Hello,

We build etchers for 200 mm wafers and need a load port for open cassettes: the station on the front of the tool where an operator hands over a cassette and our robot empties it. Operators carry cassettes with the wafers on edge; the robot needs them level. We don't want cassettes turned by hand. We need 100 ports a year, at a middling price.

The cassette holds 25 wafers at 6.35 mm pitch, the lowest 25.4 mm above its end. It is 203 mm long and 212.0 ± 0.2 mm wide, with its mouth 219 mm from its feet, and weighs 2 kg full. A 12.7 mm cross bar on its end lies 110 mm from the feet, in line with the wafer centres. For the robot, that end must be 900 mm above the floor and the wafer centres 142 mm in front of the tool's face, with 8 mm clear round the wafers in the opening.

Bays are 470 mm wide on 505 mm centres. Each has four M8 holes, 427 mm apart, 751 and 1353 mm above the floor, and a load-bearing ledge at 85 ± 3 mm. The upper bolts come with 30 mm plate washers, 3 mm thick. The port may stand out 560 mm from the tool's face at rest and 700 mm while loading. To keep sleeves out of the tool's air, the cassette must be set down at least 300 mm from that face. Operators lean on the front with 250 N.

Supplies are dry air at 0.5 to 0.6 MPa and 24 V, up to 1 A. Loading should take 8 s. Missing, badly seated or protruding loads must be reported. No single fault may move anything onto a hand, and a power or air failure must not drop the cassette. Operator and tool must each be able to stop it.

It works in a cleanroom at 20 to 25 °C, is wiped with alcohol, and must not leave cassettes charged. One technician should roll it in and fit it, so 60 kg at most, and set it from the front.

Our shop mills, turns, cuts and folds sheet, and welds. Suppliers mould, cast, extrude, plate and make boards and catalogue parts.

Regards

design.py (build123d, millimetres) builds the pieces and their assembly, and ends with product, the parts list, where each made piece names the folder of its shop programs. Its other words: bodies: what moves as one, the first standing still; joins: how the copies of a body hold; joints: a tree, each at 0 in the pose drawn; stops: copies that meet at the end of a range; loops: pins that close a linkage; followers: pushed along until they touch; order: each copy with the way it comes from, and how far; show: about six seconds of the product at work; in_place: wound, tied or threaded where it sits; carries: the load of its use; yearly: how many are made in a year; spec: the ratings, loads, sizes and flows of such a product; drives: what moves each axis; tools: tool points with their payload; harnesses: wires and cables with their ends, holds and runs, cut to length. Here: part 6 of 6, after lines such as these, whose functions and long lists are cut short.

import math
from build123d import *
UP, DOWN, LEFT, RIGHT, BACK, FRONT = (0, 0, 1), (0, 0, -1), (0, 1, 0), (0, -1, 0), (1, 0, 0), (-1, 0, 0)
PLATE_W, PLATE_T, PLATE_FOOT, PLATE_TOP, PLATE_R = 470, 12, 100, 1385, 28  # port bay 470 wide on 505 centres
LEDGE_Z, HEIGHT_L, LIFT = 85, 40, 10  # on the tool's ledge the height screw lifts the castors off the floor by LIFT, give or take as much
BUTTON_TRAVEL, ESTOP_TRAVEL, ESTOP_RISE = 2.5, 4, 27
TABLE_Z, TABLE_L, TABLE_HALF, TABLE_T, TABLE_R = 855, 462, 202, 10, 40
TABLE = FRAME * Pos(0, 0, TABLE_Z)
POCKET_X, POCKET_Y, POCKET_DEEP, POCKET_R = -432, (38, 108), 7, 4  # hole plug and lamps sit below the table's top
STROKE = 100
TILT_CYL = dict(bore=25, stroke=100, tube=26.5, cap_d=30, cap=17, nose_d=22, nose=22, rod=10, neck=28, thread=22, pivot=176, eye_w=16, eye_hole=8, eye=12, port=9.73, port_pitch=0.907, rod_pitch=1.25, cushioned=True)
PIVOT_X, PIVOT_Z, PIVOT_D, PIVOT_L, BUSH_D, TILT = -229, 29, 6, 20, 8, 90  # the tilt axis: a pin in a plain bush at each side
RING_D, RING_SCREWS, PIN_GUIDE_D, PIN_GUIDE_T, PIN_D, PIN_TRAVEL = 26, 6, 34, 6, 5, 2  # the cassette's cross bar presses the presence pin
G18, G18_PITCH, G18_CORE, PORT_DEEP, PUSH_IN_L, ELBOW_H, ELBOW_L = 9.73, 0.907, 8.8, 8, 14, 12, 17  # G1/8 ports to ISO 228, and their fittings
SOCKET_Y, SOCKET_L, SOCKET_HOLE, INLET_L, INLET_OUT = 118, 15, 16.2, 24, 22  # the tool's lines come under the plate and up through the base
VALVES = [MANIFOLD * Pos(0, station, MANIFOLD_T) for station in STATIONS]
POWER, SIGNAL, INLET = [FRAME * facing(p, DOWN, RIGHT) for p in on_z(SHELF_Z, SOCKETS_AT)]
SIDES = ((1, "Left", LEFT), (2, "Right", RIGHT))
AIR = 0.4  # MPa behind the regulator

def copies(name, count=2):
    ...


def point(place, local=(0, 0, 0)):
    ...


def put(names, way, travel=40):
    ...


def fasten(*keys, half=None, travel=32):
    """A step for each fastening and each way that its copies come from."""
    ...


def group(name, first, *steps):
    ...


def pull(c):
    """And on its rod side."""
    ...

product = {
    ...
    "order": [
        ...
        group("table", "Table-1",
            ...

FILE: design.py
              put("@stage base", UP), *fasten("deck"), put(copies("Sensor hood"), UP), *fasten("hoods"),
              group("cradle", "Stage plate-1", put("Seat plate-1", UP), put("Pin guide-1", DOWN), *fasten("ring"), put("Presence pin-1", DOWN),
                    put(["Crank-1", "Left side bar-1", "Right side bar-1"], DOWN), *fasten("crank", "side bars"), *[put(f"Pivot pin-{k}", way) for k, _, way in SIDES],
                    group("flag", "Lever fork-1", put("Presence lever-1", DOWN), put("Fork pin-1", BACK)), put("@flag", DOWN), *fasten("fork"),
                    put([*copies("Cross bar guide"), "Rear guide-1", "Left side guide-1", "Right side guide-1", "Left corner block-1", "Right corner block-1"], UP),
                    *fasten("hbar guides", "rear guide", "side guides", "corners"),
                    *[step for k, hand, way in SIDES for step in (
                        group(f"arm {k}", f"{hand} arm-1", put(f"{hand} arm foot-1", DOWN), put([f"Pad-{2 * k - 1}", f"Pad-{2 * k}"], BACK),
                              put([f"Tab-{k}", f"Damper holder-{k}", f"Lever pin-{k}"], way), *fasten("arms", "pads", "tabs", "holders", half=k),
                              group(f"lever {k}", f"Damper lever-{k}", put(f"Lever bush-{2 * k - 1}", -Vector(way)), put(f"Lever bush-{2 * k}", way)),
                              put(f"Lever washer-{k}", way), put(f"@lever {k}", way), put([f"Keeper spacer-{2 * k - 1}", f"Keeper spacer-{2 * k}"], way),
                              put([f"Lever keeper-{k}", f"Roller-{k}"], way), put(f"Roller screw-{k}", way), *fasten("keepers", "spare holes", half=k),
                              put([f"Damper-{k}", f"Damper plunger-{k}", f"Damper cap-{k}"], UP, 70), put(f"Damper nut-{k}", UP, 60)),
                        put(f"@arm {k}", UP))],
                    *fasten("feet", "knuckles", "cradle bond")),
              put("@cradle", UP),
              *[step for k, hand, way in SIDES for step in (group(f"cheek {k}", f"{hand} pivot cheek-1", put(f"Pivot bush-{k}", -Vector(way))), put(f"@cheek {k}", way))],
              *fasten("cheeks"), put("Crank pin-1", LEFT, 140), put("Crank clip-1", FRONT, 15),
              *[step for k, _, way in SIDES for step in (
                  group(f"link {k}", f"Side link-{k}", put([f"Link bush-{2 * k - 1}", f"Link bush-{2 * k}"], way)),
                  put([f"Link washer-{k}", f"Link washer-{k + 2}"], way), put(f"@link {k}", way), put([f"Link screw-{k}", f"Link screw-{k + 2}"], way))]),
        put("@table", UP, 720), *fasten("level", "table washers", "table", travel=120), *fasten("earth lugs", half=2), *fasten("bond", "carriage bond"),
        group("skirt", "Skirt-1", put(["Emergency stop-1", "Emergency stop head-1"], FRONT), put("Push button nut-3", BACK), put("Emergency stop contacts-1", BACK)),
        put("@skirt", FRONT, 330), *fasten("skirt", travel=15), put("Skirt floor-1", DOWN), *fasten("floor"),
        group("cabinet", "Cabinet cover-1", put("Door strike-1", BACK), *fasten("strike"),
              group("door", "Cabinet door-1", put("Cam lock barrel-1", FRONT), put("Cam lock nut-1", BACK),
                    *[put([f"Hinge fixed leaf-{k}", f"Hinge door leaf-{k}"], FRONT) for k in (1, 2)], *fasten("door leaves", "door leaf nuts")),
              put("@door", FRONT), *fasten("fixed leaves", "fixed leaf nuts"), put("Cam lock plug-1", BACK)),
        put("@cabinet", FRONT, 480), *fasten("cabinet", "cabinet front"),
    ],
    "show": [
        {"move": {"button 1": BUTTON_TRAVEL, "button 2": BUTTON_TRAVEL}, "seconds": 0.2},
        {"move": {"slide": STROKE}, "seconds": 1.3},
        {"move": {"tilt": TILT}, "seconds": 2},
        *[{"move": {"button 1": travel, "button 2": travel}, "seconds": 0.2} for travel in (0, BUTTON_TRAVEL)],
        {"move": {"tilt": 0}, "seconds": 2},
        {"move": {"presence": PIN_TRAVEL}, "seconds": 0.2},
        {"move": {"slide": 0}, "seconds": 1.3},
        {"move": {"button 1": 0, "button 2": 0}, "seconds": 0.2},
    ],
    "spec": {
        "size": [ESTOP_RISE + TABLE_L + PLATE_T, PLATE_W, PLATE_TOP - LIFT],
        "grams": 49000,
        "wafer": 200, "volts": 24, "watts": 17, "bar": 10 * AIR, "range_c": [20, 25],
        "work": [{"drive": "tilt stroke", "by": "fluid", "out": "tilt", "travel": TILT, "newtons": 3800, "rated": round(pull(TILT_CYL))}],  # the moment of cradle and full cassette
        "loads": [{"in": "Valve manifold-1", "bar": 7}, {"on": "Table-1", "newtons": 250, "way": list(DOWN), "at": point(TABLE, (POCKET_X, 0, 0))}],  # the regulator's top setting; an operator leans on the table
        "flows": [{"of": "air", "bar": 10 * AIR, "in": point(INLET, (0, 0, INLET_OUT - 4)), "out": point(valve, (0, 0, PORT_DEEP / 2)), "bore": 2} for valve in VALVES],  # the air goes on through the valves and tubes to the cylinders
        "mates": [["Mounting plate-1", "port bay 470"], ["Stage plate-1", "cassette nest 200"], ["Power connector-1", "M12x1"], ["Signal connector-1", "M12x1"]],
    },
}
